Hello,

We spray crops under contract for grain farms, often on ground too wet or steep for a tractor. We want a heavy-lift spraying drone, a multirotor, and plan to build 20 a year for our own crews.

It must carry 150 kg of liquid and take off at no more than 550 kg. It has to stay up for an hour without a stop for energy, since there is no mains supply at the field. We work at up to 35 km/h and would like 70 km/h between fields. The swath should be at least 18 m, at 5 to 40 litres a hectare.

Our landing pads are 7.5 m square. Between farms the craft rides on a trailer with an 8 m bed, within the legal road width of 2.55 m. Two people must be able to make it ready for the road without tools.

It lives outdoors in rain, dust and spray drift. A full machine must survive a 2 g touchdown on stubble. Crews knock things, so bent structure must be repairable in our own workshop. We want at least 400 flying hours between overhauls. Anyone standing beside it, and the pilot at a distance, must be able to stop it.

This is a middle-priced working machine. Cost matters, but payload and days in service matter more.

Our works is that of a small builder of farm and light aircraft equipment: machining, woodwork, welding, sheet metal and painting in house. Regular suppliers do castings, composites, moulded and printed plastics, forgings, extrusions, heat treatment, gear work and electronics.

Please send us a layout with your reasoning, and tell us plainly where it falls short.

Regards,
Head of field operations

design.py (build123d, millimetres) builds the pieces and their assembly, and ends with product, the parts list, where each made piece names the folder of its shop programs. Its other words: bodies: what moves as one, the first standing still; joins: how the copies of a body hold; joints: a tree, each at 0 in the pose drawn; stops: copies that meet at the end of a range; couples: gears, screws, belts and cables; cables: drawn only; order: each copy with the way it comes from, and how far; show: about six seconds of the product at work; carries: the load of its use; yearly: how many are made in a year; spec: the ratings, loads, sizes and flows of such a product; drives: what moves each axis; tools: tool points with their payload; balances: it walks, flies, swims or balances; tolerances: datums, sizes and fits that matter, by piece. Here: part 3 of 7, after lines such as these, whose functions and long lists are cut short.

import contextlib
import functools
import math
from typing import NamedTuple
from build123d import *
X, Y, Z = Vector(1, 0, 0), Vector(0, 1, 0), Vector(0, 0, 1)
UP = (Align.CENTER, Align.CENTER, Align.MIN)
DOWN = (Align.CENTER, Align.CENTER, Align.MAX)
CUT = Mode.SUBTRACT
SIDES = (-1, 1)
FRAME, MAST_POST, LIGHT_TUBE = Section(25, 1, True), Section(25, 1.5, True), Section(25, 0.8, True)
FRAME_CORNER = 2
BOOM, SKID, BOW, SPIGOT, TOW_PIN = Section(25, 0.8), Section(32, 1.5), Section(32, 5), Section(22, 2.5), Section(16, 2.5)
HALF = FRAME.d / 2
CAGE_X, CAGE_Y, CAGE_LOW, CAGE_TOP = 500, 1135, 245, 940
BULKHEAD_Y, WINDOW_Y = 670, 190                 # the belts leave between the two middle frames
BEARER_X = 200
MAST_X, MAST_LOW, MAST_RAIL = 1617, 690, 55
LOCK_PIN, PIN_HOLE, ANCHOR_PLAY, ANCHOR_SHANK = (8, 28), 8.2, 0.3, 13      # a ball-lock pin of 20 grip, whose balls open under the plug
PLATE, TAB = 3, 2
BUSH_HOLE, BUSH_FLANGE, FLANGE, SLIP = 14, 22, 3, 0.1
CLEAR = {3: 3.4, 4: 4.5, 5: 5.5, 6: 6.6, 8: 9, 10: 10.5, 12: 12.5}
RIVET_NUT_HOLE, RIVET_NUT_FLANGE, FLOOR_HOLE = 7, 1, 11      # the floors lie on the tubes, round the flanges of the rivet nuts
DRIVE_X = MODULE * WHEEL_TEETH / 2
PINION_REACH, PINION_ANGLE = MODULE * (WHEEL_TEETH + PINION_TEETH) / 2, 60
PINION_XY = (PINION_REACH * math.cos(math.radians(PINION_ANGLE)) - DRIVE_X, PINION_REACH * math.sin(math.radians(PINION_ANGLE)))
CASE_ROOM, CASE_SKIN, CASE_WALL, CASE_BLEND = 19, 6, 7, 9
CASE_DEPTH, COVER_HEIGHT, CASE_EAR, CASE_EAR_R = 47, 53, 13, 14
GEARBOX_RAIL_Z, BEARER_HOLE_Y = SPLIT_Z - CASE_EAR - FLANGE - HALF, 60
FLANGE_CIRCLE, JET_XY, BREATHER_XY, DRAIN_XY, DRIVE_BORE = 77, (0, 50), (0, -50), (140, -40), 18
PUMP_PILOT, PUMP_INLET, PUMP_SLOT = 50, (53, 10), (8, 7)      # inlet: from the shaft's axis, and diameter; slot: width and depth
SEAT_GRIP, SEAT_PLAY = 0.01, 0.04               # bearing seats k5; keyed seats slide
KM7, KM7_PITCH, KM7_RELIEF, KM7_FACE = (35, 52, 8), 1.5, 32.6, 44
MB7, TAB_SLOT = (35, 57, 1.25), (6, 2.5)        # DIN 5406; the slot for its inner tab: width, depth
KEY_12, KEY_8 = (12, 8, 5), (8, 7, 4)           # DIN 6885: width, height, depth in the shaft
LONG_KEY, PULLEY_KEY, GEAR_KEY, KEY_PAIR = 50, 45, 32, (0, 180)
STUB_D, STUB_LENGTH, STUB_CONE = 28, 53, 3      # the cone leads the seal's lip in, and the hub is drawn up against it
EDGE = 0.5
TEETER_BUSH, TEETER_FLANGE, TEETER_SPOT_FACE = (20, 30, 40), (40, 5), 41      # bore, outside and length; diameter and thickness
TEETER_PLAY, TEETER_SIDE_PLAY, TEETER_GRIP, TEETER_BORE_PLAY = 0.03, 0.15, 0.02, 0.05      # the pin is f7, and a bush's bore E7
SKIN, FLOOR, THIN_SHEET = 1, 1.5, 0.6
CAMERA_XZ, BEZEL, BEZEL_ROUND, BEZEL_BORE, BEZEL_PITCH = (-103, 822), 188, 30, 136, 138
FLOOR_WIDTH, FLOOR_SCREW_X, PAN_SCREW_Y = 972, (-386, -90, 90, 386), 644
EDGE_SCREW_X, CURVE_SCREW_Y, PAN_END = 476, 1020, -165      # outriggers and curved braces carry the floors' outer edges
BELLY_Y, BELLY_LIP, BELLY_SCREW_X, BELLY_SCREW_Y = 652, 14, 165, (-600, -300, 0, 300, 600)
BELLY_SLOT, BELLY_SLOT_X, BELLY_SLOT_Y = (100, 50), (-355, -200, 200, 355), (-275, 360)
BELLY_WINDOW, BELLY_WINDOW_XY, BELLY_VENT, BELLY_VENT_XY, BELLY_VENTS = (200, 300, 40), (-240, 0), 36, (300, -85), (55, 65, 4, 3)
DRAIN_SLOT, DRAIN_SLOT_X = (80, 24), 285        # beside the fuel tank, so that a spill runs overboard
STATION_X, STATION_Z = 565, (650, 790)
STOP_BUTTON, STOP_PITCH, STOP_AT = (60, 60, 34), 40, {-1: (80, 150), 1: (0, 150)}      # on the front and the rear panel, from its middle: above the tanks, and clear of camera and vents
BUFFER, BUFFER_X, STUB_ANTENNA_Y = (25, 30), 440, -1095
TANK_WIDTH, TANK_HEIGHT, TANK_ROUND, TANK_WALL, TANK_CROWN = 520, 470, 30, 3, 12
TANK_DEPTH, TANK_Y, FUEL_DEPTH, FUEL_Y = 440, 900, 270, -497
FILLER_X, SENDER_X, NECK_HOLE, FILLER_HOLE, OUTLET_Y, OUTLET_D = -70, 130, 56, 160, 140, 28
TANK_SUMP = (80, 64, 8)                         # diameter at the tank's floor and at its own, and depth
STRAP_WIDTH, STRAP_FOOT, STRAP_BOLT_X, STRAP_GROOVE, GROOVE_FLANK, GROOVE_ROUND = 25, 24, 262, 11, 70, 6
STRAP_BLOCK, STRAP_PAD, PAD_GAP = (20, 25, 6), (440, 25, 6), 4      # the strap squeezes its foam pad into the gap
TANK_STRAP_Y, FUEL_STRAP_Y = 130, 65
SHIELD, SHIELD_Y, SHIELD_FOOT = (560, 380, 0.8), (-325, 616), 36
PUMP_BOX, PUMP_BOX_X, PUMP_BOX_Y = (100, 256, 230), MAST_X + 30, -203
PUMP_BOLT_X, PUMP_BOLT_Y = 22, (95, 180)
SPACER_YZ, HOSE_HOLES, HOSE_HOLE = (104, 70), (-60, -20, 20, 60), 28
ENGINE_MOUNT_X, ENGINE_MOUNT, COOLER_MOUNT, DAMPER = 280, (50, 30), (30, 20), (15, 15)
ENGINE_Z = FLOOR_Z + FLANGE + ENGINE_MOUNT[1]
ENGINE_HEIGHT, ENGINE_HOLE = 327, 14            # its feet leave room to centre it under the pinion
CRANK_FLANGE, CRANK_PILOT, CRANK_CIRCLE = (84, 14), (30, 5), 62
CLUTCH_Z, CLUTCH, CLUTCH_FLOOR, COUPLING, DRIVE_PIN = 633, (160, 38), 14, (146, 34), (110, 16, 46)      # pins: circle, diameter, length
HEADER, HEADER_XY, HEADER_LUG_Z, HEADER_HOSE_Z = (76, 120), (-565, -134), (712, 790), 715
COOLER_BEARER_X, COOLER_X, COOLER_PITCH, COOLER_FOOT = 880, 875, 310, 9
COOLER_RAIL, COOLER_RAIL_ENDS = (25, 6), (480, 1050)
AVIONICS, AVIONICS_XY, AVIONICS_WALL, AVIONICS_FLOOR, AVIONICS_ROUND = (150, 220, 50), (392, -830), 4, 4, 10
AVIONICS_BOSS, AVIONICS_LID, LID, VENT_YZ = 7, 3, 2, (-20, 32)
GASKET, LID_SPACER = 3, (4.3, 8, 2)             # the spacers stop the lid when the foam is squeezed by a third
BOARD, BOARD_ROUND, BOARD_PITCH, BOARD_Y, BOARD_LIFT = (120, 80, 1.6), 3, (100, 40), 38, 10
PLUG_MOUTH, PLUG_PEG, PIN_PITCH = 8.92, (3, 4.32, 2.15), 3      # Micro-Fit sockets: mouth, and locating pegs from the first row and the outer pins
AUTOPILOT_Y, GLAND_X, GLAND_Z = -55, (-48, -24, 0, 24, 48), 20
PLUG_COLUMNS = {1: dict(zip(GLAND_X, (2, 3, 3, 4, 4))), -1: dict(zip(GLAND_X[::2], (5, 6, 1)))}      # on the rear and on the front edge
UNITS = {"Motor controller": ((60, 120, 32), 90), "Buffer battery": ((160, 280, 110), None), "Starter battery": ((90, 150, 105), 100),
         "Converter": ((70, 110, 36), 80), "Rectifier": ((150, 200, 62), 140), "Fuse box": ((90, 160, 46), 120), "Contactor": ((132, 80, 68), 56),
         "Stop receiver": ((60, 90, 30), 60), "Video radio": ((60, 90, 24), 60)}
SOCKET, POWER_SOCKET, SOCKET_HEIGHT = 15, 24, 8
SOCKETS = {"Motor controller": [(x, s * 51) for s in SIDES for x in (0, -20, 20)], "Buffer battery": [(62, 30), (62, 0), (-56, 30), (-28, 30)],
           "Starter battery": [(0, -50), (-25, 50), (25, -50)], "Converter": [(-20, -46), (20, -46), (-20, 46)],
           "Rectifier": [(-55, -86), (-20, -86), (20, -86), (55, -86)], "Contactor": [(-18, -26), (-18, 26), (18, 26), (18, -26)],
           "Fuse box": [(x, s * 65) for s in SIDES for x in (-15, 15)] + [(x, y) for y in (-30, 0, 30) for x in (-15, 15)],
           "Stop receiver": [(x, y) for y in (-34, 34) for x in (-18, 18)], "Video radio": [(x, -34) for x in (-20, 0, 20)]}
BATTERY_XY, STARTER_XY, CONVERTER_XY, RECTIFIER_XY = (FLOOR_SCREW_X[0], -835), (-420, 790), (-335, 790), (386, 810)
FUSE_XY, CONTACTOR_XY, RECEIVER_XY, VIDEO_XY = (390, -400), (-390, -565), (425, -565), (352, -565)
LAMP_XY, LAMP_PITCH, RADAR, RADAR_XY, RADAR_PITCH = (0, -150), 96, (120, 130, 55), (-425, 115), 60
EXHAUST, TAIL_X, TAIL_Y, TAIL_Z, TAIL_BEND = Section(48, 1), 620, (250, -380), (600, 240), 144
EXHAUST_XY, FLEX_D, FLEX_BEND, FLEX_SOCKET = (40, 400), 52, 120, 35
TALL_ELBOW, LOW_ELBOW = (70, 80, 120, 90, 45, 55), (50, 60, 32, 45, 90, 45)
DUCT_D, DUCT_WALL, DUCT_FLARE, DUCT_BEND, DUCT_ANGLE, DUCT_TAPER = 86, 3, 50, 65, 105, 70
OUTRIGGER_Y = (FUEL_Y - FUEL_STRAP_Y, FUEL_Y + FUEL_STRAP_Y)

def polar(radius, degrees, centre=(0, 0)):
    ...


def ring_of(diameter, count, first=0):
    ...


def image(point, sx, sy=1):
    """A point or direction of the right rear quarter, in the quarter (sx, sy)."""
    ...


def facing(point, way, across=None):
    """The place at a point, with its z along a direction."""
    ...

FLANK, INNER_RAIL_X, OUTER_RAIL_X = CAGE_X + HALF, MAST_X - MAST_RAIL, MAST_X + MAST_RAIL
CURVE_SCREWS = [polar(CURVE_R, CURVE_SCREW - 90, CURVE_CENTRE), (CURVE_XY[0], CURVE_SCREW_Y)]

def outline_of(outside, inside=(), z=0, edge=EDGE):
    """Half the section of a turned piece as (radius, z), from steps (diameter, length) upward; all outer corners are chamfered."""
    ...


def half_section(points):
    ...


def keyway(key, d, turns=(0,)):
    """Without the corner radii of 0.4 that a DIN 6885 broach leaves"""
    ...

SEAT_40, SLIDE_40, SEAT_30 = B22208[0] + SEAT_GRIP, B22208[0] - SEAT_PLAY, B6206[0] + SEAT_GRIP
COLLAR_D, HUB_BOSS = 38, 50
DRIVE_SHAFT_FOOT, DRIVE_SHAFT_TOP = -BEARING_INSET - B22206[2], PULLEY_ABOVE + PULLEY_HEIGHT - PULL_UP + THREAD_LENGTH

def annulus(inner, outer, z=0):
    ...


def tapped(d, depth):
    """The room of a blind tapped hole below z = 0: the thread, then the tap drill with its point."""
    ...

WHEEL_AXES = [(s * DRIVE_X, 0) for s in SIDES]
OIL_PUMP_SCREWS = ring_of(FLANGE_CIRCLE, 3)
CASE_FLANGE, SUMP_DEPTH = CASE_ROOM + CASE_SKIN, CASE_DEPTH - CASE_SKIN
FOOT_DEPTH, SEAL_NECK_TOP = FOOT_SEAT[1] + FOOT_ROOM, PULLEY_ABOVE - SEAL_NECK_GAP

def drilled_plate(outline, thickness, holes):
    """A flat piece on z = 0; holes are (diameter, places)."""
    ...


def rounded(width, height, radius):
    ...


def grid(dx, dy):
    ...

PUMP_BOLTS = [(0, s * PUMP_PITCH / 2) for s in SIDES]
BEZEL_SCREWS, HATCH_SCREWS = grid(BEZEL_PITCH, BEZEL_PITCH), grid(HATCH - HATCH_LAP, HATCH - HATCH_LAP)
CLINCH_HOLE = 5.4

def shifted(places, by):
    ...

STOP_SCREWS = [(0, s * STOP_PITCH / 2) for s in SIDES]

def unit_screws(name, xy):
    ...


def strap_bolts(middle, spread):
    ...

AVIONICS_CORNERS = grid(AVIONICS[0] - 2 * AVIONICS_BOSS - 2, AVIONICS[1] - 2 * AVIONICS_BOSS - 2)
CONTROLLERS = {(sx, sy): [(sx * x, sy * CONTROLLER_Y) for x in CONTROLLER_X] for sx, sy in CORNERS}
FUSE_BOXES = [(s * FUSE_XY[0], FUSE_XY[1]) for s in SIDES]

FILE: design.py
FLOOR_UNITS = {sy: [("Motor controller", xy) for sx in SIDES for xy in CONTROLLERS[sx, sy]] + more for sy, more in (
    (-1, []), (1, [("Starter battery", STARTER_XY), ("Converter", CONVERTER_XY), ("Rectifier", RECTIFIER_XY)]))}
PAN_UNITS = [("Fuse box", xy) for xy in FUSE_BOXES] + [("Contactor", CONTACTOR_XY), ("Stop receiver", RECEIVER_XY), ("Video radio", VIDEO_XY)]
FLOOR_MIDDLE, FLOOR_DEPTH = (BULKHEAD_Y + CAGE_Y) / 2, CAGE_Y - BULKHEAD_Y + FRAME.d - 2
FLOOR_SCREWS = {sy: [(x, sy * y) for x in FLOOR_SCREW_X for y in (BULKHEAD_Y, CAGE_Y)] + [(sx * x, sy * y) for sx in SIDES for x, y in CURVE_SCREWS] for sy in SIDES}
PAN_SCREWS = [(x, -WINDOW_Y) for x in FLOOR_SCREW_X] + [(s * BEARER_X, -PAN_SCREW_Y) for s in SIDES] + [(s * EDGE_SCREW_X, y) for s in SIDES for y in OUTRIGGER_Y]
BATTERY_SCREWS = [(BATTERY_XY[0], -BULKHEAD_Y)] + [(-x, -y) for x, y in CURVE_SCREWS]
BELLY_SCREWS = [(s * CAGE_X, y) for s in SIDES for y in BELLY_SCREW_Y] + grid(2 * BELLY_SCREW_X, 2 * WINDOW_Y) + [(s * BEARER_X, BELLY_SCREW_Y[0]) for s in SIDES]
LAMP_SCREWS, RADAR_SCREWS = [(s * LAMP_PITCH / 2, 0) for s in SIDES], [(s * RADAR_PITCH / 2, 0) for s in SIDES]
SHIELD_BOLTS = [(s * STRAP_BOLT_X, SHIELD_FOOT - 12) for s in SIDES]
CABLE_HOLE, CABLE_HOLES = 16, [LAMP_XY, RADAR_XY]
CABLE_BOSS = (14, 8)                            # the glands of lamp and radar reach through the skin
DRAINS = [(s * DRAIN_SLOT_X, FUEL_Y) for s in SIDES]


def end_floor(sy, more):
    """The floor of the front (-1) or rear (1) bay, in the cage's x and y; the rear one has a ledge for the heat shield."""
    with BuildSketch() as outline:
        with Locations((0, sy * FLOOR_MIDDLE)):
            RectangleRounded(FLOOR_WIDTH, FLOOR_DEPTH, 6)
        if sy > 0:
            with Locations((0, SHIELD_Y[1])):
                RectangleRounded(SHIELD[0], 2 * SHIELD_FOOT, 6, align=(Align.CENTER, Align.MIN))
    return drilled_plate(outline.sketch, FLOOR, [
        (FLOOR_HOLE, FLOOR_SCREWS[sy]), (CLEAR[5], [p for unit in FLOOR_UNITS[sy] for p in unit_screws(*unit)]),
        (CLEAR[8], strap_bolts(sy * TANK_Y, TANK_STRAP_Y)), (TANK_SUMP[0] + 20, [(0, sy * (TANK_Y + OUTLET_Y))]), *more])


def make_front_floor():
    return end_floor(-1, [(CLEAR[4], shifted(AVIONICS_CORNERS, AVIONICS_XY))])


def make_rear_floor():
    return end_floor(1, [(CLEAR[8], shifted(SHIELD_BOLTS, (0, SHIELD_Y[1])))])


def make_belly_pan():
    """The floor under the fuel tank and the fuse boxes."""
    front = HALF + 2 - BULKHEAD_Y
    with BuildPart() as part:
        add(drilled_plate(Pos(0, (front + PAN_END) / 2) * rounded(FLOOR_WIDTH, PAN_END - front, 6), FLOOR, [
            (FLOOR_HOLE, PAN_SCREWS), (CLEAR[5], [p for unit in PAN_UNITS for p in unit_screws(*unit)]),
            (CLEAR[8], strap_bolts(FUEL_Y, FUEL_STRAP_Y) + shifted(SHIELD_BOLTS, (0, SHIELD_Y[0]))), (BUSH_FLANGE + 10, grid(2 * ENGINE_MOUNT_X, 2 * WINDOW_Y)[:2])]))
        with BuildSketch():
            with Locations(*DRAINS):
                SlotOverall(*DRAIN_SLOT, rotation=90)
        extrude(amount=FLOOR, mode=CUT)
    return part.part


SHEET_BEND = 2
BELLY_FOLD = BELLY_Y - SHEET_BEND - THIN_SHEET

def belly_face():
    """The flat of the belly skin up to its fold. Its slots and its window let air into the engine bay."""
    with BuildSketch() as sketch:
        with Locations((0, (BELLY_FOLD - BELLY_Y) / 2)):
            RectangleRounded(2 * FLANK, BELLY_FOLD + BELLY_Y, 6)
        for d, places in ((CLEAR[6], BELLY_SCREWS), (CLEAR[5], shifted(LAMP_SCREWS, LAMP_XY) + shifted(RADAR_SCREWS, RADAR_XY)),
                          (CABLE_HOLE, CABLE_HOLES), (BUSH_FLANGE + 4, strap_bolts(FUEL_Y, FUEL_STRAP_Y))):
            with Locations(*places):
                Circle(d / 2, mode=CUT)
        with Locations(*[(x, y) for x in BELLY_SLOT_X for y in BELLY_SLOT_Y], (0, BELLY_SLOT_Y[1])):
            SlotOverall(*BELLY_SLOT, mode=CUT)
        with Locations(*DRAINS):
            SlotOverall(*DRAIN_SLOT, rotation=90, mode=CUT)
        with Locations(BELLY_WINDOW_XY):
            RectangleRounded(*BELLY_WINDOW, mode=CUT)
        with Locations(BELLY_VENT_XY):
            with GridLocations(*BELLY_VENTS):
                Circle(BELLY_VENT / 2, mode=CUT)
    return sketch.sketch


def make_belly_skin():
    """Closes the cage from below between the bows; a lip stiffens its rear edge."""
    with BuildPart() as part:
        extrude(belly_face(), THIN_SHEET)
        add(folded_wall(BELLY_Y, FLOOR_WIDTH, BELLY_LIP, THIN_SHEET), rotation=(0, 0, 90))
    return part.part


COOLER_RAIL_HOLES = [CAGE_X, COOLER_BEARER_X] + [COOLER_X + s * COOLER_PITCH / 2 for s in SIDES]


def make_cooler_rail():
    """Flat bar; x as on the right side."""
    with BuildPart() as part:
        with Locations((COOLER_RAIL_ENDS[0], 0)):
            Box(COOLER_RAIL_ENDS[1] - COOLER_RAIL_ENDS[0], *COOLER_RAIL, align=(Align.MIN, Align.CENTER, Align.MIN))
        with Locations(*[(x, 0) for x in COOLER_RAIL_HOLES]):
            Hole(CLEAR[8] / 2)
    return part.part


def make_tank_strap():
    """Lies in a groove of the tank and presses it down through a foam pad."""
    x, top, bend, t = TANK_WIDTH / 2 - STRAP_GROOVE, TANK_HEIGHT - STRAP_GROOVE + PAD_GAP, TANK_ROUND - STRAP_GROOVE, THIN_SHEET
    with BuildPart() as part:
        with BuildSketch(Plane.XZ) as sketch:
            Polygon((0, top), (x, top), (x, 0), (x + STRAP_FOOT, 0), (x + STRAP_FOOT, t), (x + t, t), (x + t, top + t), (0, top + t), align=None)
            for corner, radius in (((x, top), bend), ((x + t, top + t), bend + t), ((x, 0), SHEET_BEND + t), ((x + t, t), SHEET_BEND)):
                fillet(sketch.vertices().sort_by_distance((*corner, 0))[0], radius)
            mirror(about=Plane.YZ)
        extrude(amount=STRAP_WIDTH / 2, both=True)
        with Locations(*[(s * STRAP_BOLT_X, 0) for s in SIDES]):
            Hole(CLEAR[8] / 2)
    return part.part


def make_strap_block():
    """Lies on a strap's foot right up to the bend, so that the foot can't unfold."""
    return drilled_plate(rounded(*STRAP_BLOCK[:2], 2), STRAP_BLOCK[2], [(CLEAR[8], [(0, 0)])])


def make_heat_shield():
    """One stands between the fuel tank and the engine, one between the turbine and the rear tank; its foot points toward +y."""
    width, height, t = SHIELD
    with BuildPart() as part:
        with BuildSketch(Plane.YZ) as sketch:
            Polygon((0, 0), (SHIELD_FOOT, 0), (SHIELD_FOOT, t), (t, t), (t, height), (0, height), align=None)
            for corner, radius in (((0, 0), SHEET_BEND + t), ((t, t), SHEET_BEND)):
                fillet(sketch.vertices().sort_by_distance((*corner, 0))[0], radius)
        extrude(amount=width / 2, both=True)
        with Locations(*SHIELD_BOLTS):
            Hole(CLEAR[8] / 2)
    return part.part


# The pump box lies on its outer wall: x is its height on the craft, y its length, z runs inboard
BOX_BEND = SKIN + SHEET_BEND
BOX_SPACERS = [(s * SPACER_YZ[1], s * SPACER_YZ[0]) for s in SIDES]
VALVE_SCREWS = [(0, s * 50) for s in SIDES]
BOX_BOLTS = [(-y - PUMP_BOX_Y, PUMP_BOX_X + PUMP_BOX[0] / 2 - MAST_X - PUMP_BOLT_X) for y in PUMP_BOLT_Y]


def folded_wall(reach, width, height, thickness):
    """A wall with its bend, standing at x = reach."""
    bend = SHEET_BEND + thickness
    with BuildPart() as part:
        with BuildSketch(Plane.XZ):
            with Locations((reach - bend, bend)):
                Circle(bend)
                Circle(SHEET_BEND, mode=CUT)
                Rectangle(bend, bend, align=(Align.MIN, Align.MAX), mode=Mode.INTERSECT)
            with Locations((reach, bend)):
                Rectangle(thickness, height - bend, align=(Align.MAX, Align.MIN))
        extrude(amount=width / 2, both=True)
    return part.part


def make_pump_box():
    """Shelters the pump's driver, valve and flow meter. Top and bottom have the same holes, so that it fits both sides."""
    depth, length, height = PUMP_BOX
    with BuildPart() as part:
        Box(height - 2 * BOX_BEND, length - 2 * BOX_BEND, SKIN, align=UP)
        for turn, reach, width in ((0, height, length), (90, length, height), (180, height, length), (270, length, height)):
            add(folded_wall(reach / 2, width - 2 * BOX_BEND, depth - SKIN, SKIN), rotation=(0, 0, turn))
        with Locations(*BOX_SPACERS, *VALVE_SCREWS):
            Hole(CLEAR[5] / 2)
        with Locations(*[facing((0, y, z), X) for y, z in BOX_BOLTS]):
            Cylinder(CLEAR[8] / 2, 2 * height, mode=CUT)
    return part.part


def make_pump_box_cover():
    return drilled_plate(rounded(PUMP_BOX[2], PUMP_BOX[1], 4), SKIN, [(CLEAR[5], BOX_SPACERS), (HOSE_HOLE, [(0, y) for y in HOSE_HOLES])])


# ---------------------------------------------------------------- Charge duct

STRETCH = 1.03                                  # of rubber on its seat
ELBOW_STUB, HOSE_BORE = 30, LOW_ELBOW[0]
DUCT_ENDS = (round(STRETCH * TALL_ELBOW[0]), HOSE_BORE)
DUCT_AXIS = Axis((-DUCT_BEND, 0, DUCT_FLARE), -Y)
DUCT_OUTLET = Pos(-DUCT_BEND, 0, DUCT_FLARE) * Rot(Y=-DUCT_ANGLE) * Pos(DUCT_BEND, 0, 0)


def make_charge_duct():
    """Its wide spigot lies below z = 0, in the tall elbow; it arches toward -x and tapers to the throttle's hose."""
    def funnel(d, length):
        """From the arch's end, along z, to a spigot of that diameter."""
        skin = [(DUCT_D / 2, 0), (d / 2, length), (d / 2, length + ELBOW_STUB)]
        return Solid.revolve(half_section(skin + [(r - DUCT_WALL, z) for r, z in skin[::-1]]).face(), 360, Axis.Z)
    with BuildPart() as part:
        revolve(annulus(DUCT_D - 2 * DUCT_WALL, DUCT_D, DUCT_FLARE), DUCT_AXIS, DUCT_ANGLE)
        for at, d, length in zip((facing(Z * DUCT_FLARE, -Z), DUCT_OUTLET), DUCT_ENDS, (DUCT_FLARE, DUCT_TAPER)):
            with Locations(at):
                add(funnel(d, length))
    return part.part


# ---------------------------------------------------------------- Tanks

def tank_body(depth, straps, sump=None, inset=0):
    """With crowned ends. Each strap's groove runs over the top and out at the foot of both sides, so the floor is flat and drains into the sump."""
    flank, crown = math.radians(GROOVE_FLANK), (TANK_WIDTH**2 / 4 + TANK_CROWN**2) / (2 * TANK_CROWN)
    floor = STRAP_WIDTH / 2 + (GROOVE_ROUND + inset) * math.tan(flank / 2)
    rim = floor + STRAP_GROOVE / math.tan(flank)
    side, top, corner = TANK_WIDTH / 2 - inset, TANK_HEIGHT - inset, TANK_ROUND - inset
    with BuildPart() as part:
        with BuildSketch(Plane.XY.offset(inset)):
            Rectangle(2 * side, 2 * depth)
            for s in SIDES:
                with Locations((0, s * (depth / 2 - crown))):
                    Circle(crown - inset, mode=Mode.INTERSECT)
        extrude(amount=top - inset)
        fillet(part.edges(), corner)
        for y in (-straps, straps):
            with BuildLine(Plane.XZ.offset(-y)) as path:
                FilletPolyline((side, -TANK_ROUND), (side, top), (-side, top), (-side, -TANK_ROUND), radius=corner)
            with BuildSketch(Plane((side, y, -TANK_ROUND))) as groove:
                half = [(-STRAP_GROOVE, floor), (0, rim), (0, rim + GROOVE_ROUND), (GROOVE_ROUND, rim + GROOVE_ROUND)]
                Polygon(*[(u, -v) for u, v in half], *half[::-1], align=None)
                for reach, radius in ((rim, GROOVE_ROUND - inset), (floor, GROOVE_ROUND + inset)):
                    fillet([v for v in groove.vertices() if abs(abs(v.Y) - reach) < 0.01], radius)
            sweep(groove.sketch, path.line, mode=CUT)
        if sump:
            narrower = inset * math.tan(math.atan2(TANK_SUMP[2], (TANK_SUMP[0] - TANK_SUMP[1]) / 2) / 2)
            with Locations((*sump, inset)):
                Cone(TANK_SUMP[1] / 2 - narrower, TANK_SUMP[0] / 2 - narrower, TANK_SUMP[2], align=DOWN)
    return part.part


def tank(depth, straps, openings, sump=None):
    with BuildPart() as part:
        add(tank_body(depth, straps, sump))
        add(tank_body(depth, straps, sump, TANK_WALL), mode=CUT)
        for at, d in openings:
            with Locations(at):
                Cylinder(d / 2, 4 * TANK_WALL, mode=CUT)
    return part.part


LIQUID_FILLER, LIQUID_SENDER, LIQUID_OUTLET = (FILLER_X, 0, TANK_HEIGHT), (SENDER_X, 0, TANK_HEIGHT), (0, OUTLET_Y, -TANK_SUMP[2])
FUEL_FILLER, FUEL_OUTLET = (0, 0, TANK_HEIGHT), (-SENDER_X, 0, TANK_HEIGHT)
LIQUID_OPENINGS = [(LIQUID_FILLER, FILLER_HOLE), (LIQUID_SENDER, NECK_HOLE), (LIQUID_OUTLET, OUTLET_D)]
FUEL_OPENINGS = [(FUEL_FILLER, NECK_HOLE), (FUEL_OUTLET, NECK_HOLE)]


def make_liquid_tank():
    """99 litres."""
    return tank(TANK_DEPTH, TANK_STRAP_Y, LIQUID_OPENINGS, LIQUID_OUTLET[:2])


def make_fuel_tank():
    """58 litres; the pump hangs from a second neck."""
    return tank(FUEL_DEPTH, FUEL_STRAP_Y, FUEL_OPENINGS)


# ---------------------------------------------------------------- Avionics box

BOARD_SCREWS = grid(*BOARD_PITCH)
AUTOPILOT_SCREWS = [(s * 36, 0) for s in SIDES]
POSTS = shifted(BOARD_SCREWS, (0, BOARD_Y)) + shifted(AUTOPILOT_SCREWS, (0, AUTOPILOT_Y))
POST_D, POST_TOP, POST_TAP, CORNER_TAP = 7, AVIONICS_FLOOR + BOARD_LIFT, 6, 9
GLANDS = [(x, s) for s in SIDES for x in GLAND_X]
VENT_AT = facing((-AVIONICS[0] / 2, *VENT_YZ), -X)


@functools.cache
def avionics_room():
    with BuildSketch() as sketch:
        Rectangle(AVIONICS[0] - 2 * AVIONICS_WALL, AVIONICS[1] - 2 * AVIONICS_WALL)
        with Locations(*AVIONICS_CORNERS):
            RectangleRounded(2 * AVIONICS_BOSS + 2, 2 * AVIONICS_BOSS + 2, 2, mode=CUT)
        fillet([v for v in sketch.vertices() if abs(v.X) > AVIONICS[0] / 2 - AVIONICS_WALL - 0.1 or abs(v.Y) > AVIONICS[1] / 2 - AVIONICS_WALL - 0.1], 6.5)
    return sketch.sketch


def make_avionics_box():
    with BuildPart() as part:
        extrude(rounded(*AVIONICS[:2], AVIONICS_ROUND), AVIONICS[2])
        extrude(Pos(0, 0, AVIONICS_FLOOR) * avionics_room(), AVIONICS[2], mode=CUT)
        with Locations(*POSTS):
            Cylinder(POST_D / 2, POST_TOP, align=UP)
        with Locations(*[(*xy, POST_TOP) for xy in POSTS]):
            add(tapped(3, POST_TAP), mode=CUT)
        with Locations(*[facing((*xy, z), way) for xy in AVIONICS_CORNERS for z, way in ((AVIONICS[2], Z), (0, -Z))]):
            add(tapped(4, CORNER_TAP), mode=CUT)
        with Locations(*[facing((x, s * AVIONICS[1] / 2, GLAND_Z), Y) for x, s in GLANDS]):
            Cylinder(12 / 2, 4 * AVIONICS_WALL, mode=CUT)       # M12 x 1.5, for cable glands
        with Locations(VENT_AT):
            Cylinder(12 / 2, 4 * AVIONICS_WALL, mode=CUT)       # the same, for the barometer's vent
    return part.part


def make_avionics_gasket():
    with BuildPart() as part:
        add(drilled_plate(rounded(*AVIONICS[:2], AVIONICS_ROUND), GASKET, [(LID_SPACER[1] + 2 * SLIP, AVIONICS_CORNERS)]))
        extrude(avionics_room(), GASKET, mode=CUT)
    return part.part


def make_avionics_lid():
    return drilled_plate(rounded(*AVIONICS[:2], AVIONICS_ROUND), AVIONICS_LID, [(CLEAR[4], AVIONICS_CORNERS)])


def make_interface_board():
    y = BOARD[1] / 2 - PLUG_MOUTH + PLUG_PEG[1]
    spread = lambda columns: [s * ((columns - 1) * PIN_PITCH / 2 - PLUG_PEG[2]) for s in SIDES] if columns > 3 else [0]
    pegs = [(x + dx, end * y) for end, plugs in PLUG_COLUMNS.items() for x, columns in plugs.items() for dx in spread(columns)]
    return drilled_plate(rounded(*BOARD[:2], BOARD_ROUND), BOARD[2], [(3.2, BOARD_SCREWS), (PLUG_PEG[0], pegs)])


# ---------------------------------------------------------------- Standard parts

CAP_HEADS = {3: (5.5, 2.5), 4: (7, 3), 5: (8.5, 4), 6: (10, 5), 8: (13, 6), 10: (16, 8)}       # head, key
BUTTON_HEADS = {4: (7.6, 2.2, 2.5), 5: (9.5, 2.75, 3), 6: (10.5, 3.3, 4), 8: (14, 4.4, 5)}      # head, height, key
LOCK_NUTS = {6: (10, 5.2, 7), 8: (13, 6.8, 9.2), 10: (16, 8.4, 11.4)}                           # flats, hexagon, height


def hexagon(flats, z=0):
    with BuildSketch(Plane.XY.offset(z)) as sketch:
        RegularPolygon(flats / 2, 6, major_radius=False)
    return sketch.sketch


def cap_screw(d, length):
    head, key = CAP_HEADS[d]
    with BuildPart() as part:
        revolve(half_section([(0, -length), (d / 2, -length), (d / 2, 0), (head / 2, 0), (head / 2, 0.9 * d), (head / 2 - 0.1 * d, d), (0, d)]), Axis.Z)
        extrude(hexagon(key, 0.45 * d), d, mode=CUT)
    return part.part


def button_screw(d, length):
    head, height, key = BUTTON_HEADS[d]
    with BuildPart() as part:
        revolve(half_section([(0, -length), (d / 2, -length), (d / 2, 0), (head / 2, 0), (head / 2, 0.2 * height), (0.4 * head, 0.6 * height), (0.22 * head, height), (0, height)]), Axis.Z)
        extrude(hexagon(key, 0.4 * height), d, mode=CUT)
    return part.part


def hexagon_bolt(d, length):
    with BuildPart() as part:
        Cylinder(d / 2, length, align=DOWN)
        extrude(hexagon(LOCK_NUTS[d][0]), 0.66 * d)
    return part.part


def nyloc_nut(d):
    flats, body, height = LOCK_NUTS[d]
    with BuildPart() as part:
        extrude(hexagon(flats), body)
        Cylinder(0.45 * flats, height, align=UP)
        Hole(d / 2)
    return part.part


def thin_nut(d):
    with BuildPart() as part:
        extrude(hexagon(LOCK_NUTS[d][0]), d / 2)
        Hole(d / 2)
    return part.part


def stepped(outside, inside=(), z=0, edge=0):
    """A bought round part, from its steps (diameter, length)."""
    with BuildPart() as part:
        revolve(half_section(outline_of(outside, inside, z, edge)), Axis.Z)
    return part.part


def sleeve(bore, outside, width, edge=0):
    return stepped([(outside, width)], [(bore, width)], edge=edge)


def make_teeter_bush():
    """The underside of its flange is at z = 0."""
    bore, outside, length = TEETER_BUSH
    shank = length - TEETER_FLANGE[1]
    return stepped([(outside + TEETER_GRIP, shank), TEETER_FLANGE], [(bore + TEETER_BORE_PLAY, length)], -shank, EDGE)


def ring_steps(size, play):
    """The face between the rings of a bearing: its balls or rollers are drawn as a ridge on the inner one."""
    bore, outside, width = size
    land, ridge = bore + 0.3 * (outside - bore), bore + 0.72 * (outside - bore)
    return [(land + 20 * play, 0.25 * width - play / 2), (ridge + 2 * play, 0.5 * width + play), (land + 20 * play, 0.25 * width - play / 2)]


def inner_ring(size, edge=0.6):
    return stepped(ring_steps(size, 0), [(size[0], size[2])], edge=edge)


def outer_ring(size):
    return stepped([size[1:]], ring_steps(size, 0.03), edge=0.6)


def lip_seal(size):
    bore, outside, width = size
    return stepped([(outside, width)], [(bore, 1.5), (outside - 4, width - 1.5)], edge=0.4)


def parallel_key(key, length):
    """Lies along z; its underside is on x = 0."""
    with BuildPart() as part:
        with BuildSketch(Plane.YZ):
            SlotOverall(length, key[0], rotation=90)
        extrude(amount=key[1])
    return part.part


def make_lock_nut():
    """Its narrow face is on z = 0."""
    bore, outside, height = KM7[0] / 2, KM7[1] / 2, KM7[2]
    with BuildPart() as part:
        revolve(half_section([(bore, 0), (KM7_FACE / 2, 0), (outside, 2.3), (outside, height - EDGE), (outside - EDGE, height), (bore, height)]), Axis.Z)
        with PolarLocations(outside, 4, 45):
            Box(4, 5, 3 * height, mode=CUT)
    return part.part


def make_tab_washer():
    """Its tongue lies in the shaft's slot on +x, and one of its tabs is bent up into the nut."""
    bore, tips, thick, seat = MB7[0] / 2 + SLIP, MB7[1] / 2, MB7[2], KM7_FACE / 2
    with BuildPart() as part:
        revolve(half_section([(bore, 0), (seat + 0.3, 0), (tips, 2.9), (tips - EDGE, 4), (seat, thick), (bore, thick)]), Axis.Z)
        with PolarLocations(tips, 12):
            Box(9, 7.6, 10, mode=CUT)
        with Locations((KM7[0] / 2 - TAB_SLOT[1] + 2 * SLIP, 0)):
            Box(4, TAB_SLOT[0] - 2 * SLIP, thick, align=(Align.MIN, Align.CENTER, Align.MIN))
        with PolarLocations(KM7[1] / 2 - 1.8, 1, 45):
            with Locations((thick, 0)):
                Box(6, 10, 10, align=(Align.MIN, Align.CENTER, Align.MIN), mode=CUT)
            with Locations((0, 0, 1.6)):
                Box(thick, 4.6, 6, align=(Align.MIN, Align.CENTER, Align.MIN))
    return part.part


def make_rivet_nut():
    return stepped([(RIVET_NUT_HOLE, 12), (10, RIVET_NUT_FLANGE)], [(5, 12 + RIVET_NUT_FLANGE)], -12)


def make_clinch_nut():
    return stepped([(CLINCH_HOLE, 0.9), (7.9, 2)], [(4, 2.9)], -0.9)


def make_cable_gland():
    with BuildPart() as part:
        add(stepped([(12, 13.5), (16.7, 16.5)], z=-8))
        extrude(hexagon(15), 3.5)
        Hole(3.3)
    return part.part


BUNG = (12, 3)                                  # a bung's shank and head


def bung(section):
    """Closes the end of a tube that lies below z = 0."""
    with BuildPart() as part:
        for d, length in ((STRETCH * (section.d - 2 * section.wall), -BUNG[0]), (section.d, BUNG[1])):
            with BuildSketch():
                if section.square:
                    RectangleRounded(d, d, FRAME_CORNER)
                else:
                    Circle(d / 2)
            extrude(amount=length)
    return part.part


TUBE_WASHER = (16, 2)


def make_tube_washer():
    """Its flat face is on z = 0, and its hollow lies on a bow that runs along x."""
    with BuildPart() as part:
        extrude(annulus(CLEAR[6], TUBE_WASHER[0]), -2 * TUBE_WASHER[1] - 1)
        with Locations(facing((0, 0, -TUBE_WASHER[1] - BOW.d / 2), X)):
            Cylinder(BOW.d / 2, BOW.d, mode=CUT)
    return part.part


def grommet(hole, bore, sheet):
    return stepped([(hole + 4, 2), (hole, sheet), (hole + 4, 2)], [(bore, sheet + 4)], -2)


def make_lock_pin():
    """Its shank lies below z = 0. The button draws in two balls near its tip, which are left out"""
    return stepped([(LOCK_PIN[0] - SEAT_PLAY, LOCK_PIN[1]), (16, 4), (11, 14), (22, 5), (6, 5)], z=-LOCK_PIN[1], edge=1)


def make_hexagon_spacer():
    with BuildPart() as part:
        extrude(hexagon(10), PUMP_BOX[0] - 2 * SKIN)
        Hole(5 / 2)
    return part.part


def rubber_mount(size, d, stud):
    """A bobbin with a stud below z = 0 and a tapped hole in its top."""
    return stepped([(d, stud), (size[0], 2), (0.9 * size[0], size[1] - 4), (size[0], 2)], [(0, stud + 0.4 * size[1]), (d, 0.6 * size[1])], -stud)


def make_buffer():
    """Its stud lies below z = 0."""
    return stepped([(5, 12), BUFFER], z=-12, edge=EDGE)


# ---------------------------------------------------------------- Bought units

def blind(d, depth, places):
    """Tapped holes in a bought unit, each below the z = 0 of its place."""
    return [at * Solid.make_cylinder(d / 2, depth, Plane((0, 0, -depth))) for at in places]


def underside(places, z=0):
    return [facing((*xy, z), -Z) for xy in places]


def topside(places, z):
    return [Pos(*xy, z) for xy in places]


def rod(a, b, d):
    a, b = Vector(a), Vector(b)
    return Solid.make_cylinder(d / 2, (b - a).length, Plane(a, z_dir=b - a))


def block(centre, size, radius=0):
    with BuildPart() as part:
        with Locations(centre):
            Box(*size)
        if radius:
            fillet(part.edges(), radius)
    return part.part


ENGINE_FEET = [(x - PINION_XY[0], y - PINION_XY[1]) for x, y in grid(2 * ENGINE_MOUNT_X, 2 * WINDOW_Y)]
ENGINE_FOOT, CYLINDER_Z, CRANK_D = 12, (100, 230), 50
THROTTLE, THROTTLE_BORE, THROTTLE_PITCH = (56, 80), 46, 62
THROTTLE_AT, THROTTLE_SCREWS = facing((90, -235, 290), X, -Z) * Rot(Z=180), grid(THROTTLE_PITCH, THROTTLE_PITCH)
TURBO_Y, TURBO_Z, ENGINE_BACK, V_FLANGE = 235, 110, 145, (64, 4)
TURBINE_OUTLET = Vector(EXHAUST_XY[0] - PINION_XY[0], EXHAUST_XY[1] - PINION_XY[1], TAIL_Z[0] - ENGINE_Z)
ENGINE_TAPS = [THROTTLE_AT * p for p in topside(THROTTLE_SCREWS, 0)]
INTAKE_KNEE, FILTER_Z = Vector(-120, 215, 215), 240


def make_engine():
    """Flat-four with upright crankshaft, turbocharger, starter and inlet manifold; z = 0 is under its feet."""
    with BuildPart() as part:
        add(block((0, 0, ENGINE_HEIGHT / 2 - 6), (230, 2 * ENGINE_BACK, ENGINE_HEIGHT + 12), 30))
        for s in SIDES:
            for z in CYLINDER_Z:
                add(rod((s * 100, 0, z + 8 * s), (s * 250, 0, z + 8 * s), 116))
                add(rod((s * 275, 60, z), (s * 275, 78, z), 36))
            add(block((s * 280, 0, 165 + 8 * s), (80, 136, 262), 14))
            add(block((s * 330, 0, 165 + 8 * s), (36, 104, 226), 12))
            add(rod((s * 262, 62, 165), (s * 40, TURBO_Y, TURBO_Z + 20), 42))
            add(rod((s * 262, -60, 290), (s * 20, -168, 290), 44))
        for x, y in ENGINE_FEET:
            with Locations((x, y, 0)):
                Cylinder(26, ENGINE_FOOT, align=UP)
            with BuildSketch():
                with Locations(((x + 0.25 * x) / 2, (y + 0.3 * y) / 2)):
                    Rectangle(math.hypot(0.75 * x, 0.7 * y), 36, rotation=math.degrees(math.atan2(0.7 * y, 0.75 * x)))
            extrude(amount=ENGINE_FOOT)
        add(rod((0, TURBO_Y - 38, TURBO_Z), (0, TURBO_Y + 30, TURBO_Z), 130))
        add(rod((0, 140, TURBO_Z), (0, TURBO_Y - 50, TURBO_Z), 124))
        knees = [Vector(0, TURBINE_OUTLET.Y, z) for z in (TURBO_Z, TURBINE_OUTLET.Z)]
        add([rod(a, b, EXHAUST.d) for a, b in zip([(0, 140, TURBO_Z)] + knees, knees + [TURBINE_OUTLET])])
        add([block(knee, [EXHAUST.d + 8] * 3, 18) for knee in knees])
        add(rod(TURBINE_OUTLET - X * V_FLANGE[1], TURBINE_OUTLET, V_FLANGE[0]))
        add(blind(EXHAUST.d - 6, 50, [facing(TURBINE_OUTLET, X)]), mode=CUT)
        add(rod((-36, 168, 130), INTAKE_KNEE, 44))
        add(rod(INTAKE_KNEE - Z * 24, (INTAKE_KNEE.X, INTAKE_KNEE.Y, FILTER_Z + ELBOW_STUB), HOSE_BORE))
        add(rod((-70, -172, 30), (-70, -172, 210), 76))
        add(block((0, -170, 285), (130, 70, 66), 12))
        add(block((40, -222, 290), (72, 96, 60), 20))
        add(THROTTLE_AT * block((0, 0, -20), (THROTTLE_PITCH + 14, THROTTLE_PITCH + 14, 40)))
        add(rod((0, 0, -10), (0, 0, ENGINE_HEIGHT), CRANK_D + 0.2), mode=CUT)
        add(rod((0, 0, 30), (0, 0, ENGINE_HEIGHT - 40), 130), mode=CUT)
        add(blind(ENGINE_HOLE, ENGINE_FOOT, topside(ENGINE_FEET, ENGINE_FOOT)), mode=CUT)
        add(blind(6, 14, ENGINE_TAPS), mode=CUT)
    return part.part


def make_air_filter():
    """Its rubber neck begins at z = 0; a hood keeps spray off the pleats."""
    with BuildPart() as part:
        add(stepped([(HOSE_BORE + 10, ELBOW_STUB), (120, 8), (112, 84), (124, 10)], [(HOSE_BORE, ELBOW_STUB + 8), (76, 84), (0, 10)], edge=1))
    return part.part


CRANK_SHOULDER, CRANK_SCREWS, DRIVE_PINS = CLUTCH_Z - ENGINE_Z, ring_of(CRANK_CIRCLE, 6), ring_of(DRIVE_PIN[0], 3, 30)


def make_crankshaft():
    """Ends in a flywheel flange with a pilot and six M10 holes."""
    neck = CRANK_SHOULDER - CRANK_FLANGE[1] - ENGINE_HEIGHT + 40.2
    with BuildPart() as part:
        add(stepped([(CRANK_D, 35.2), (120, 16), (CRANK_D, ENGINE_HEIGHT - 102.4), (120, 16), (CRANK_D, neck), CRANK_FLANGE, (CRANK_PILOT[0] - SEAT_PLAY, CRANK_PILOT[1])], z=-5))
        add(blind(10, CRANK_FLANGE[1], topside(CRANK_SCREWS, CRANK_SHOULDER)), mode=CUT)
    return part.part


def make_clutch():
    """Centrifugal: below 2500 rpm its drum stands while the engine idles. Drawn engaged, as one piece"""
    with BuildPart() as part:
        add(stepped([CLUTCH], [(CRANK_PILOT[0], CLUTCH_FLOOR), (CRANK_FLANGE[0], CLUTCH[1] - CLUTCH_FLOOR)], edge=1))
        with Locations(*topside(DRIVE_PINS, CLUTCH[1] - 3)):
            add(stepped([(DRIVE_PIN[1], DRIVE_PIN[2] + 3)], edge=2))
        with Locations(*CRANK_SCREWS):
            Hole(CLEAR[10] / 2)
    return part.part


STUB_HUB = STUB_CONE + STUB_LENGTH + EDGE


def stub_bore():
    """The room in a hub for a pinion's stub and its two keys, below the shoulder at z = 0."""
    with BuildPart() as part:
        revolve(half_section([(0, 0), (SEAT_30 / 2, 0), (STUB_D / 2, -STUB_CONE * (SEAT_30 - STUB_D) / (SEAT_30 - STUB_D + SEAT_PLAY)), (STUB_D / 2, -STUB_HUB), (0, -STUB_HUB)]), Axis.Z)
        extrude(keyway(KEY_8, STUB_D, KEY_PAIR), -STUB_HUB)
    return part.part


def make_coupling():
    """Hangs from z = 0. The clutch's pins slide in its rubber ring, which gives 2 sideways and 4 each way along the axis as the engine moves."""
    with BuildPart() as part:
        add(stepped([(60, 6), COUPLING, (HUB_BOSS, STUB_HUB - 6 - COUPLING[1])], z=-STUB_HUB, edge=1))
        add(stub_bore(), mode=CUT)
        with Locations(*DRIVE_PINS):
            Hole((DRIVE_PIN[1] + SLIP) / 2)
    return part.part


GENERATOR_STATOR, GENERATOR_FOOT, GENERATOR_LEAD = (126, 66), 10, Vector(100, 0, -14)


def make_generator_stator():
    """Hangs from z = 0; an arm carries its terminal block clear of the bell."""
    with BuildPart() as part:
        add(stepped([(GENERATOR_STATOR[0], GENERATOR_STATOR[1] - GENERATOR_FOOT), (100, GENERATOR_FOOT)], [(90, GENERATOR_STATOR[1] - GENERATOR_FOOT), (52, GENERATOR_FOOT)], -GENERATOR_STATOR[1]))
        add(block((64, 0, -4), (36, 24, 6)))
        add(block(GENERATOR_LEAD - X * 12, (24, 28, 26), 2))
        with Locations(*ring_of(FLANGE_CIRCLE, 4, 45)):
            Hole(CLEAR[6] / 2)
    return part.part


def make_generator_rotor(turn):
    """An outer magnet bell on a keyed hub; z = 0 is the shoulder of the pinion's stub. Four windows let the stator's screws through."""
    length = GENERATOR_STATOR[1] + GENERATOR_FOOT
    with BuildPart() as part:
        add(stepped([(144, length - 8)], [(42, 8), (GENERATOR_STATOR[0] + 2, length - 16)], -length))
        add(stepped([(HUB_BOSS, length)], [(42, length - STUB_HUB), (0, STUB_HUB)], -length, EDGE))
        add(stub_bore(), mode=CUT)
        with Locations(*ring_of(FLANGE_CIRCLE, 4, 45 - turn)):
            Hole(8)
    return part.part


OIL_PUMP, OIL_PUMP_FOOT, OIL_PUMP_TANG, OIL_OUTLET, OIL_SENSOR = (60, 48), 8, 4, Vector(*polar(46, -20), -36), Vector(0, -52, -30)


def make_oil_pump():
    """Gerotor pump that hangs from z = 0; O-rings seal its pilot and its inlet, which lies in the foot."""
    with BuildPart() as part:
        add(stepped([OIL_PUMP, (PUMP_PILOT - SEAT_PLAY, CASE_DEPTH - FOOT_DEPTH)], z=-OIL_PUMP[1], edge=1))
        with BuildSketch():
            for (x, y), turn in zip(OIL_PUMP_SCREWS, (0, 120, 240)):
                reach = PUMP_INLET[0] if turn == 0 else FLANGE_CIRCLE / 2
                with Locations(polar(reach / 2, turn)):
                    SlotCenterToCenter(reach, 18, rotation=turn)
        extrude(amount=-OIL_PUMP_FOOT)
        add(rod((0, 0, OIL_OUTLET.Z), OIL_OUTLET, 12))
        add(rod((0, 0, OIL_SENSOR.Z), OIL_SENSOR, 14))
        add(blind(12.1, 30, [Pos(0, 0, 6)]) + blind(PUMP_INLET[1], 5, [Pos(PUMP_INLET[0], 0, 0)]) + blind(CLEAR[6], OIL_PUMP_FOOT, topside(OIL_PUMP_SCREWS, 0)), mode=CUT)
    return part.part


def make_oil_pump_rotor():
    """Its tang lies along x, in the slot of the drive shaft."""
    top = CASE_DEPTH + DRIVE_SHAFT_FOOT + PUMP_SLOT[1] - PUMP_SLOT[0] / 2
    with BuildPart() as part:
        add(stepped([(12, 23.9 + top)], z=-23.9))
        add(block((0, 0, top - OIL_PUMP_TANG / 2), (26, PUMP_SLOT[0] - 2 * SLIP, OIL_PUMP_TANG)))
    return part.part


JET_TAIL = Vector(*polar(26, 25), 14)

def make_oil_jet():
    """Banjo with a tube that reaches down to the gears; one nozzle aims at the engine's mesh and one at that of the wheels."""
    with BuildPart() as part:
        add(stepped([(8, CASE_ROOM), (10, CASE_SKIN), (16, 22)], z=-CASE_FLANGE))
        extrude(hexagon(14, 22), 5)
        add(rod((0, 0, JET_TAIL.Z), JET_TAIL, 9))
        for x, y in (polar(DRIVE_X, PINION_ANGLE, WHEEL_AXES[0]), (0, 0)):
            add(rod((0, 0, 4 - CASE_FLANGE), Vector(x - JET_XY[0], y - JET_XY[1], 0).normalized() * 5 + Z * (4 - CASE_FLANGE), 2), mode=CUT)
    return part.part


def make_throttle_body():
    """Its flange lies on z = 0; the servo sits on its +y side, on the butterfly's spindle."""
    with BuildPart() as part:
        extrude(rounded(THROTTLE_PITCH + 14, THROTTLE_PITCH + 14, 7), 6)
        Cylinder(THROTTLE[0] / 2, THROTTLE[1], align=UP)
        add(block((0, 44, THROTTLE[1] / 2), (38, 46, 62), 4))
        Cylinder(THROTTLE_BORE / 2, THROTTLE[1], align=UP, mode=CUT)
        add(rod((0, -26, THROTTLE[1] / 2), (0, 50, THROTTLE[1] / 2), 8.1), mode=CUT)
        with Locations(*THROTTLE_SCREWS):
            Hole(CLEAR[6] / 2)
    return part.part


def make_butterfly():
    """Half open."""
    with BuildPart() as part:
        add(rod((0, -25.9, 0), (0, 49.9, 0), 8))
        Cylinder(THROTTLE_BORE / 2 - 0.2, 2, rotation=(0, 45, 0))
    return part.part


def make_flexible_pipe():
    """In the cage's x and y. It takes up the engine's movement between the turbine's flange and the tail pipe, which its band clamp grips; drawn smooth"""
    x, y, end, bore = *EXHAUST_XY, TAIL_Y[0] - FLEX_SOCKET, EXHAUST.d + SLIP
    with BuildPart() as part:
        with BuildLine() as path:
            FilletPolyline((x, y), (TAIL_X, y), (TAIL_X, end), radius=FLEX_BEND)
        sweep(facing((x, y, 0), X) * annulus(bore, FLEX_D), path.line)
        with Locations(facing((x, y, 0), X)):
            add(sleeve(bore + 1, *V_FLANGE))
        with Locations(facing((TAIL_X, end + 3, 0), Y)):
            add(sleeve(bore + 1, FLEX_D + 4, 24))
        add(rod((TAIL_X - 16, end + 15, FLEX_D / 2 + 6), (TAIL_X + 16, end + 15, FLEX_D / 2 + 6), 12))
    return part.part


def make_spark_arrester():
    """Its socket lies below z = 0, round the end of the tail pipe; the screen is left out"""
    return stepped([(EXHAUST.d + 3, 10), (58, 44), (46, 8)], [(EXHAUST.d + SLIP, 10), (EXHAUST.d - 2 * EXHAUST.wall, 44), (40, 8)], -10, EDGE)


def make_exhaust_clamp():
    """Half of a V-band round both flanges, which meet at z = 0, with the lugs of its two bolts; its groove is drawn square"""
    with BuildPart() as part:
        add(stepped([(V_FLANGE[0] + 6, 2 * V_FLANGE[1] + 4)], [(EXHAUST.d + 6, 2), (V_FLANGE[0], 2 * V_FLANGE[1]), (EXHAUST.d + 6, 2)], -V_FLANGE[1] - 2, 0.8))
        for s in SIDES:
            add(rod((s * (V_FLANGE[0] / 2 + 6), 0, 0), (s * (V_FLANGE[0] / 2 + 6), 14, 0), 10))
        split(bisect_by=Plane.XZ, keep=Keep.BOTTOM)
    return part.part


COOLER_FEET = grid(COOLER_PITCH, 2 * BEARER_HOLE_Y)
COOLER_WIDTH, COOLER_HEIGHT, RADIATOR_HEIGHT, FAN_HEIGHT = 340, 165, 110, 160
CORE_LENGTH = 390
OIL_PORTS = [Vector(-160, y, COOLER_FOOT + COOLER_HEIGHT + 20) for y in (-20, 30)]
ELBOW_XY = [(-55, -125), (150, 100)]


def cooler_core(height):
    """A finned core between two header tanks, on four tapped feet."""
    with BuildPart() as part:
        add(block((0, 0, COOLER_FOOT + height / 2), (CORE_LENGTH, COOLER_WIDTH, height), 8))
        with Locations((0, 0, COOLER_FOOT)):
            with GridLocations(1, 22, 1, 14):
                Box(CORE_LENGTH - 120, 10, 8, mode=CUT)
        with Locations(*COOLER_FEET):
            Cylinder(12, COOLER_FOOT + 6, align=UP)
        add(blind(8, 18, underside(COOLER_FEET)), mode=CUT)
    return part.part


def make_radiator():
    top = COOLER_FOOT + RADIATOR_HEIGHT
    with BuildPart() as part:
        add(cooler_core(RADIATOR_HEIGHT))
        with Locations((-25, 0, top)):
            add(stepped([(280, FAN_HEIGHT - 30), (262, 30)], [(0, FAN_HEIGHT - 40), (250, 40)], edge=4))
            Cylinder(50, FAN_HEIGHT, align=UP)
        with Locations((-25, 0, top + FAN_HEIGHT - 6)):
            with PolarLocations(88, 12):
                Box(80, 5, 6)
    return part.part


def make_charge_cooler():
    with BuildPart() as part:
        add(cooler_core(COOLER_HEIGHT))
        for xy, (bore, *_) in zip(ELBOW_XY, (TALL_ELBOW, LOW_ELBOW)):
            with Locations((*xy, COOLER_FOOT + COOLER_HEIGHT)):
                Cylinder(STRETCH * bore / 2, ELBOW_STUB, align=UP)
        add([rod(port, port - Z * 20, 12) for port in OIL_PORTS])
    return part.part


HEADER_BACK = WINDOW_Y - HALF - TAB + HEADER_XY[1]
HEADER_FOOT = HEADER_HOSE_Z - 25
HEADER_SCREWS = [facing((0, -HEADER_BACK, z - HEADER_FOOT), -Y) for z in HEADER_LUG_Z]


def make_header_tank():
    """The highest point of the cooling circuit; the upper hose runs through its foot."""
    with BuildPart() as part:
        add(stepped([HEADER, (34, 10), (50, 12)], edge=3))
        add(rod((-HEADER[0] / 2 - 8, 0, HEADER_HOSE_Z - HEADER_FOOT), (HEADER[0] / 2 + 8, 0, HEADER_HOSE_Z - HEADER_FOOT), 26))
        add([rod(at.position, at.position + Y * 10, 20) for at in HEADER_SCREWS])
        add(blind(8, 16, HEADER_SCREWS), mode=CUT)
    return part.part


def hose_elbow(bore, d, leg, radius, angle, run):
    """Up from z = 0, then toward -x."""
    knee = polar(radius, angle, (-radius, leg))
    with BuildPart() as part:
        with BuildLine(Plane.XZ) as path:
            Line((0, 0), (0, leg))
            RadiusArc((0, leg), knee, -radius)
            PolarLine(knee, run, 90 + angle)
        sweep(annulus(bore, d), path.line)
    return part.part


def elbow_mouth(leg, radius, angle, run):
    return Pos(-radius, 0, leg) * Rot(Y=-angle) * Pos(radius, 0, run)


def hose_clip(d):
    with BuildPart() as part:
        add(sleeve(d - 0.6, d + 1.6, 12))
        add(rod((-14, d / 2 + 5, 6), (14, d / 2 + 5, 6), 10))
    return part.part


def make_floor_unit(name):
    """A cased unit with two M5 holes in its underside, or three ears; those that get warm have fins."""
    (width, length, height), pitch = UNITS[name]
    size = SOCKET if name in ("Motor controller", "Converter", "Stop receiver", "Video radio") else POWER_SOCKET
    with BuildPart() as part:
        extrude(rounded(width, length, 6), height)
        if name in ("Motor controller", "Converter", "Rectifier"):
            with Locations((0, 0, height)):
                with GridLocations(10, 1, int(width / 10) - 1, 1):
                    Box(6, length - 36, 0.6 * height, mode=CUT)
        with BuildSketch(Plane.XY.offset(height)):
            with Locations(*SOCKETS[name]):
                RectangleRounded(size, size, 2)
            with Locations(*shifted(SOCKETS[name], (size / 2, 0))):
                Rectangle(3, 3)
        extrude(amount=SOCKET_HEIGHT)
        if pitch:
            add(blind(5, 12, underside([(0, s * pitch / 2) for s in SIDES])), mode=CUT)
        for x, y in () if pitch else shifted(BATTERY_SCREWS, (-BATTERY_XY[0], -BATTERY_XY[1])):
            with BuildSketch():
                at_end = abs(y) > length / 2
                with Locations((x, y - math.copysign(30, y)) if at_end else (x - math.copysign(30, x), y)):
                    SlotCenterToCenter(60, 20, rotation=90 * at_end)
                with Locations((x, y)):
                    Circle(CLEAR[5] / 2, mode=CUT)
            extrude(amount=PLATE)
    return part.part


def make_autopilot():
    with BuildPart() as part:
        extrude(rounded(82, 50, 4), 3)
        extrude(rounded(62, 50, 4), 18)
        extrude(rounded(38, 38, 3), 32)
        with Locations(*AUTOPILOT_SCREWS):
            Hole(CLEAR[3] / 2)
    return part.part


def make_camera():
    """Its flange lies behind the front panel, and its dome looks along +z."""
    with BuildPart() as part:
        extrude(rounded(BEZEL_PITCH + 20, BEZEL_PITCH + 20, 14), -10)
        Cylinder(66, 90, align=DOWN)
        Cylinder(60, 55, align=DOWN, mode=CUT)
        with Locations((0, 0, -25)):
            Sphere(42)
        add(rod((0, -6, -20), (0, -12, 21), 34))
        add(blind(5, 10, topside(BEZEL_SCREWS, 0)), mode=CUT)
    return part.part


def make_lamp_bar():
    """Hangs from z = 0."""
    with BuildPart() as part:
        extrude(rounded(176, 40, 8), -24)
        with Locations((0, 0, -24)):
            with GridLocations(24, 1, 6, 1):
                Cone(7, 10, 6, align=DOWN)
        Cylinder(CABLE_BOSS[0] / 2, CABLE_BOSS[1], align=UP)
        add(blind(5, 12, topside(LAMP_SCREWS, 0)), mode=CUT)
    return part.part


def make_radar():
    """Hangs from z = 0, and looks down through its radome."""
    with BuildPart() as part:
        extrude(rounded(*RADAR[:2], 10), -RADAR[2])
        fillet(part.edges().group_by(Axis.Z)[0], 6)
        Cylinder(CABLE_BOSS[0] / 2, CABLE_BOSS[1], align=UP)
        add(blind(5, 12, topside(RADAR_SCREWS, 0)), mode=CUT)
    return part.part


STATION, STATION_SHIFT = (76, 70, 200), -11


def make_stop_station():
    """Its front is on z = 0, with two M8 holes; between them the mushroom stop button and the key switch face forward, away from the lift rotor."""
    with BuildPart() as part:
        add(block((STATION_SHIFT, 0, STATION[1] / 2), (STATION[0], STATION[2], STATION[1]), 5))
        with Locations(facing((11, -26, 0), -Z)):
            add(stepped([(22, 14), (32, 12)], edge=2))
        with Locations(facing((8, 26, 0), -Z)):
            add(stepped([(26, 12)], edge=1))
        add(blind(8, 16, underside([(0, z - sum(STATION_Z) / 2) for z in STATION_Z])), mode=CUT)
    return part.part


def make_stop_button():
    """Stands on z = 0, with its mushroom on top; its cable boss reaches through the panel."""
    with BuildPart() as part:
        extrude(rounded(*STOP_BUTTON[:2], 6), STOP_BUTTON[2])
        add(stepped([(22, 12), (40, 10)], z=STOP_BUTTON[2] - 2, edge=2))
        Cylinder(CABLE_BOSS[0] / 2, CABLE_BOSS[1], align=DOWN)
        add(blind(5, 12, underside(STOP_SCREWS)), mode=CUT)
    return part.part


VALVE_FACE = 84


def make_spray_controller():
    """The pump's driver, valve and flow meter on one foot; ports and sockets face the cover."""
    with BuildPart() as part:
        Box(70, 130, 14, align=UP)
        Box(44, 110, VALVE_FACE, align=UP)
        add(block((0, 0, VALVE_FACE - 12), (68, 152, 24)))
        add(blind(5, 10, underside(VALVE_SCREWS)), mode=CUT)
    return part.part


PUMP_HEAD, PUMP_MOTOR = [(66, 84), (36, 34), (64, 12)], (90, 56)
PUMP_DROP = sum(length for _, length in PUMP_HEAD)
PUMP_SUCTION, PUMP_DELIVERY, PUMP_SOCKET = Vector(-52, 0, -108), Vector(0, -56, -116), Vector(56, 0, -152)


def make_pump_head():
    """Diaphragm head and strainer, which hang from z = 0; it sucks from -x, and has a delivery elbow on each side, of which the rear one is capped."""
    with BuildPart() as part:
        add(stepped(PUMP_HEAD, z=-PUMP_DROP, edge=3))
        add(rod((0, 0, PUMP_SUCTION.Z), PUMP_SUCTION, 19))
        for tail in (image(PUMP_DELIVERY, 1, s) for s in SIDES):
            add(block((0, tail.Y * 0.75, tail.Z + 30), (20, 48, 20), 4))
            add(rod(tail, tail + Z * 24, 12))
        add(blind(5, 10, topside(PUMP_BOLTS, 0)), mode=CUT)
    return part.part
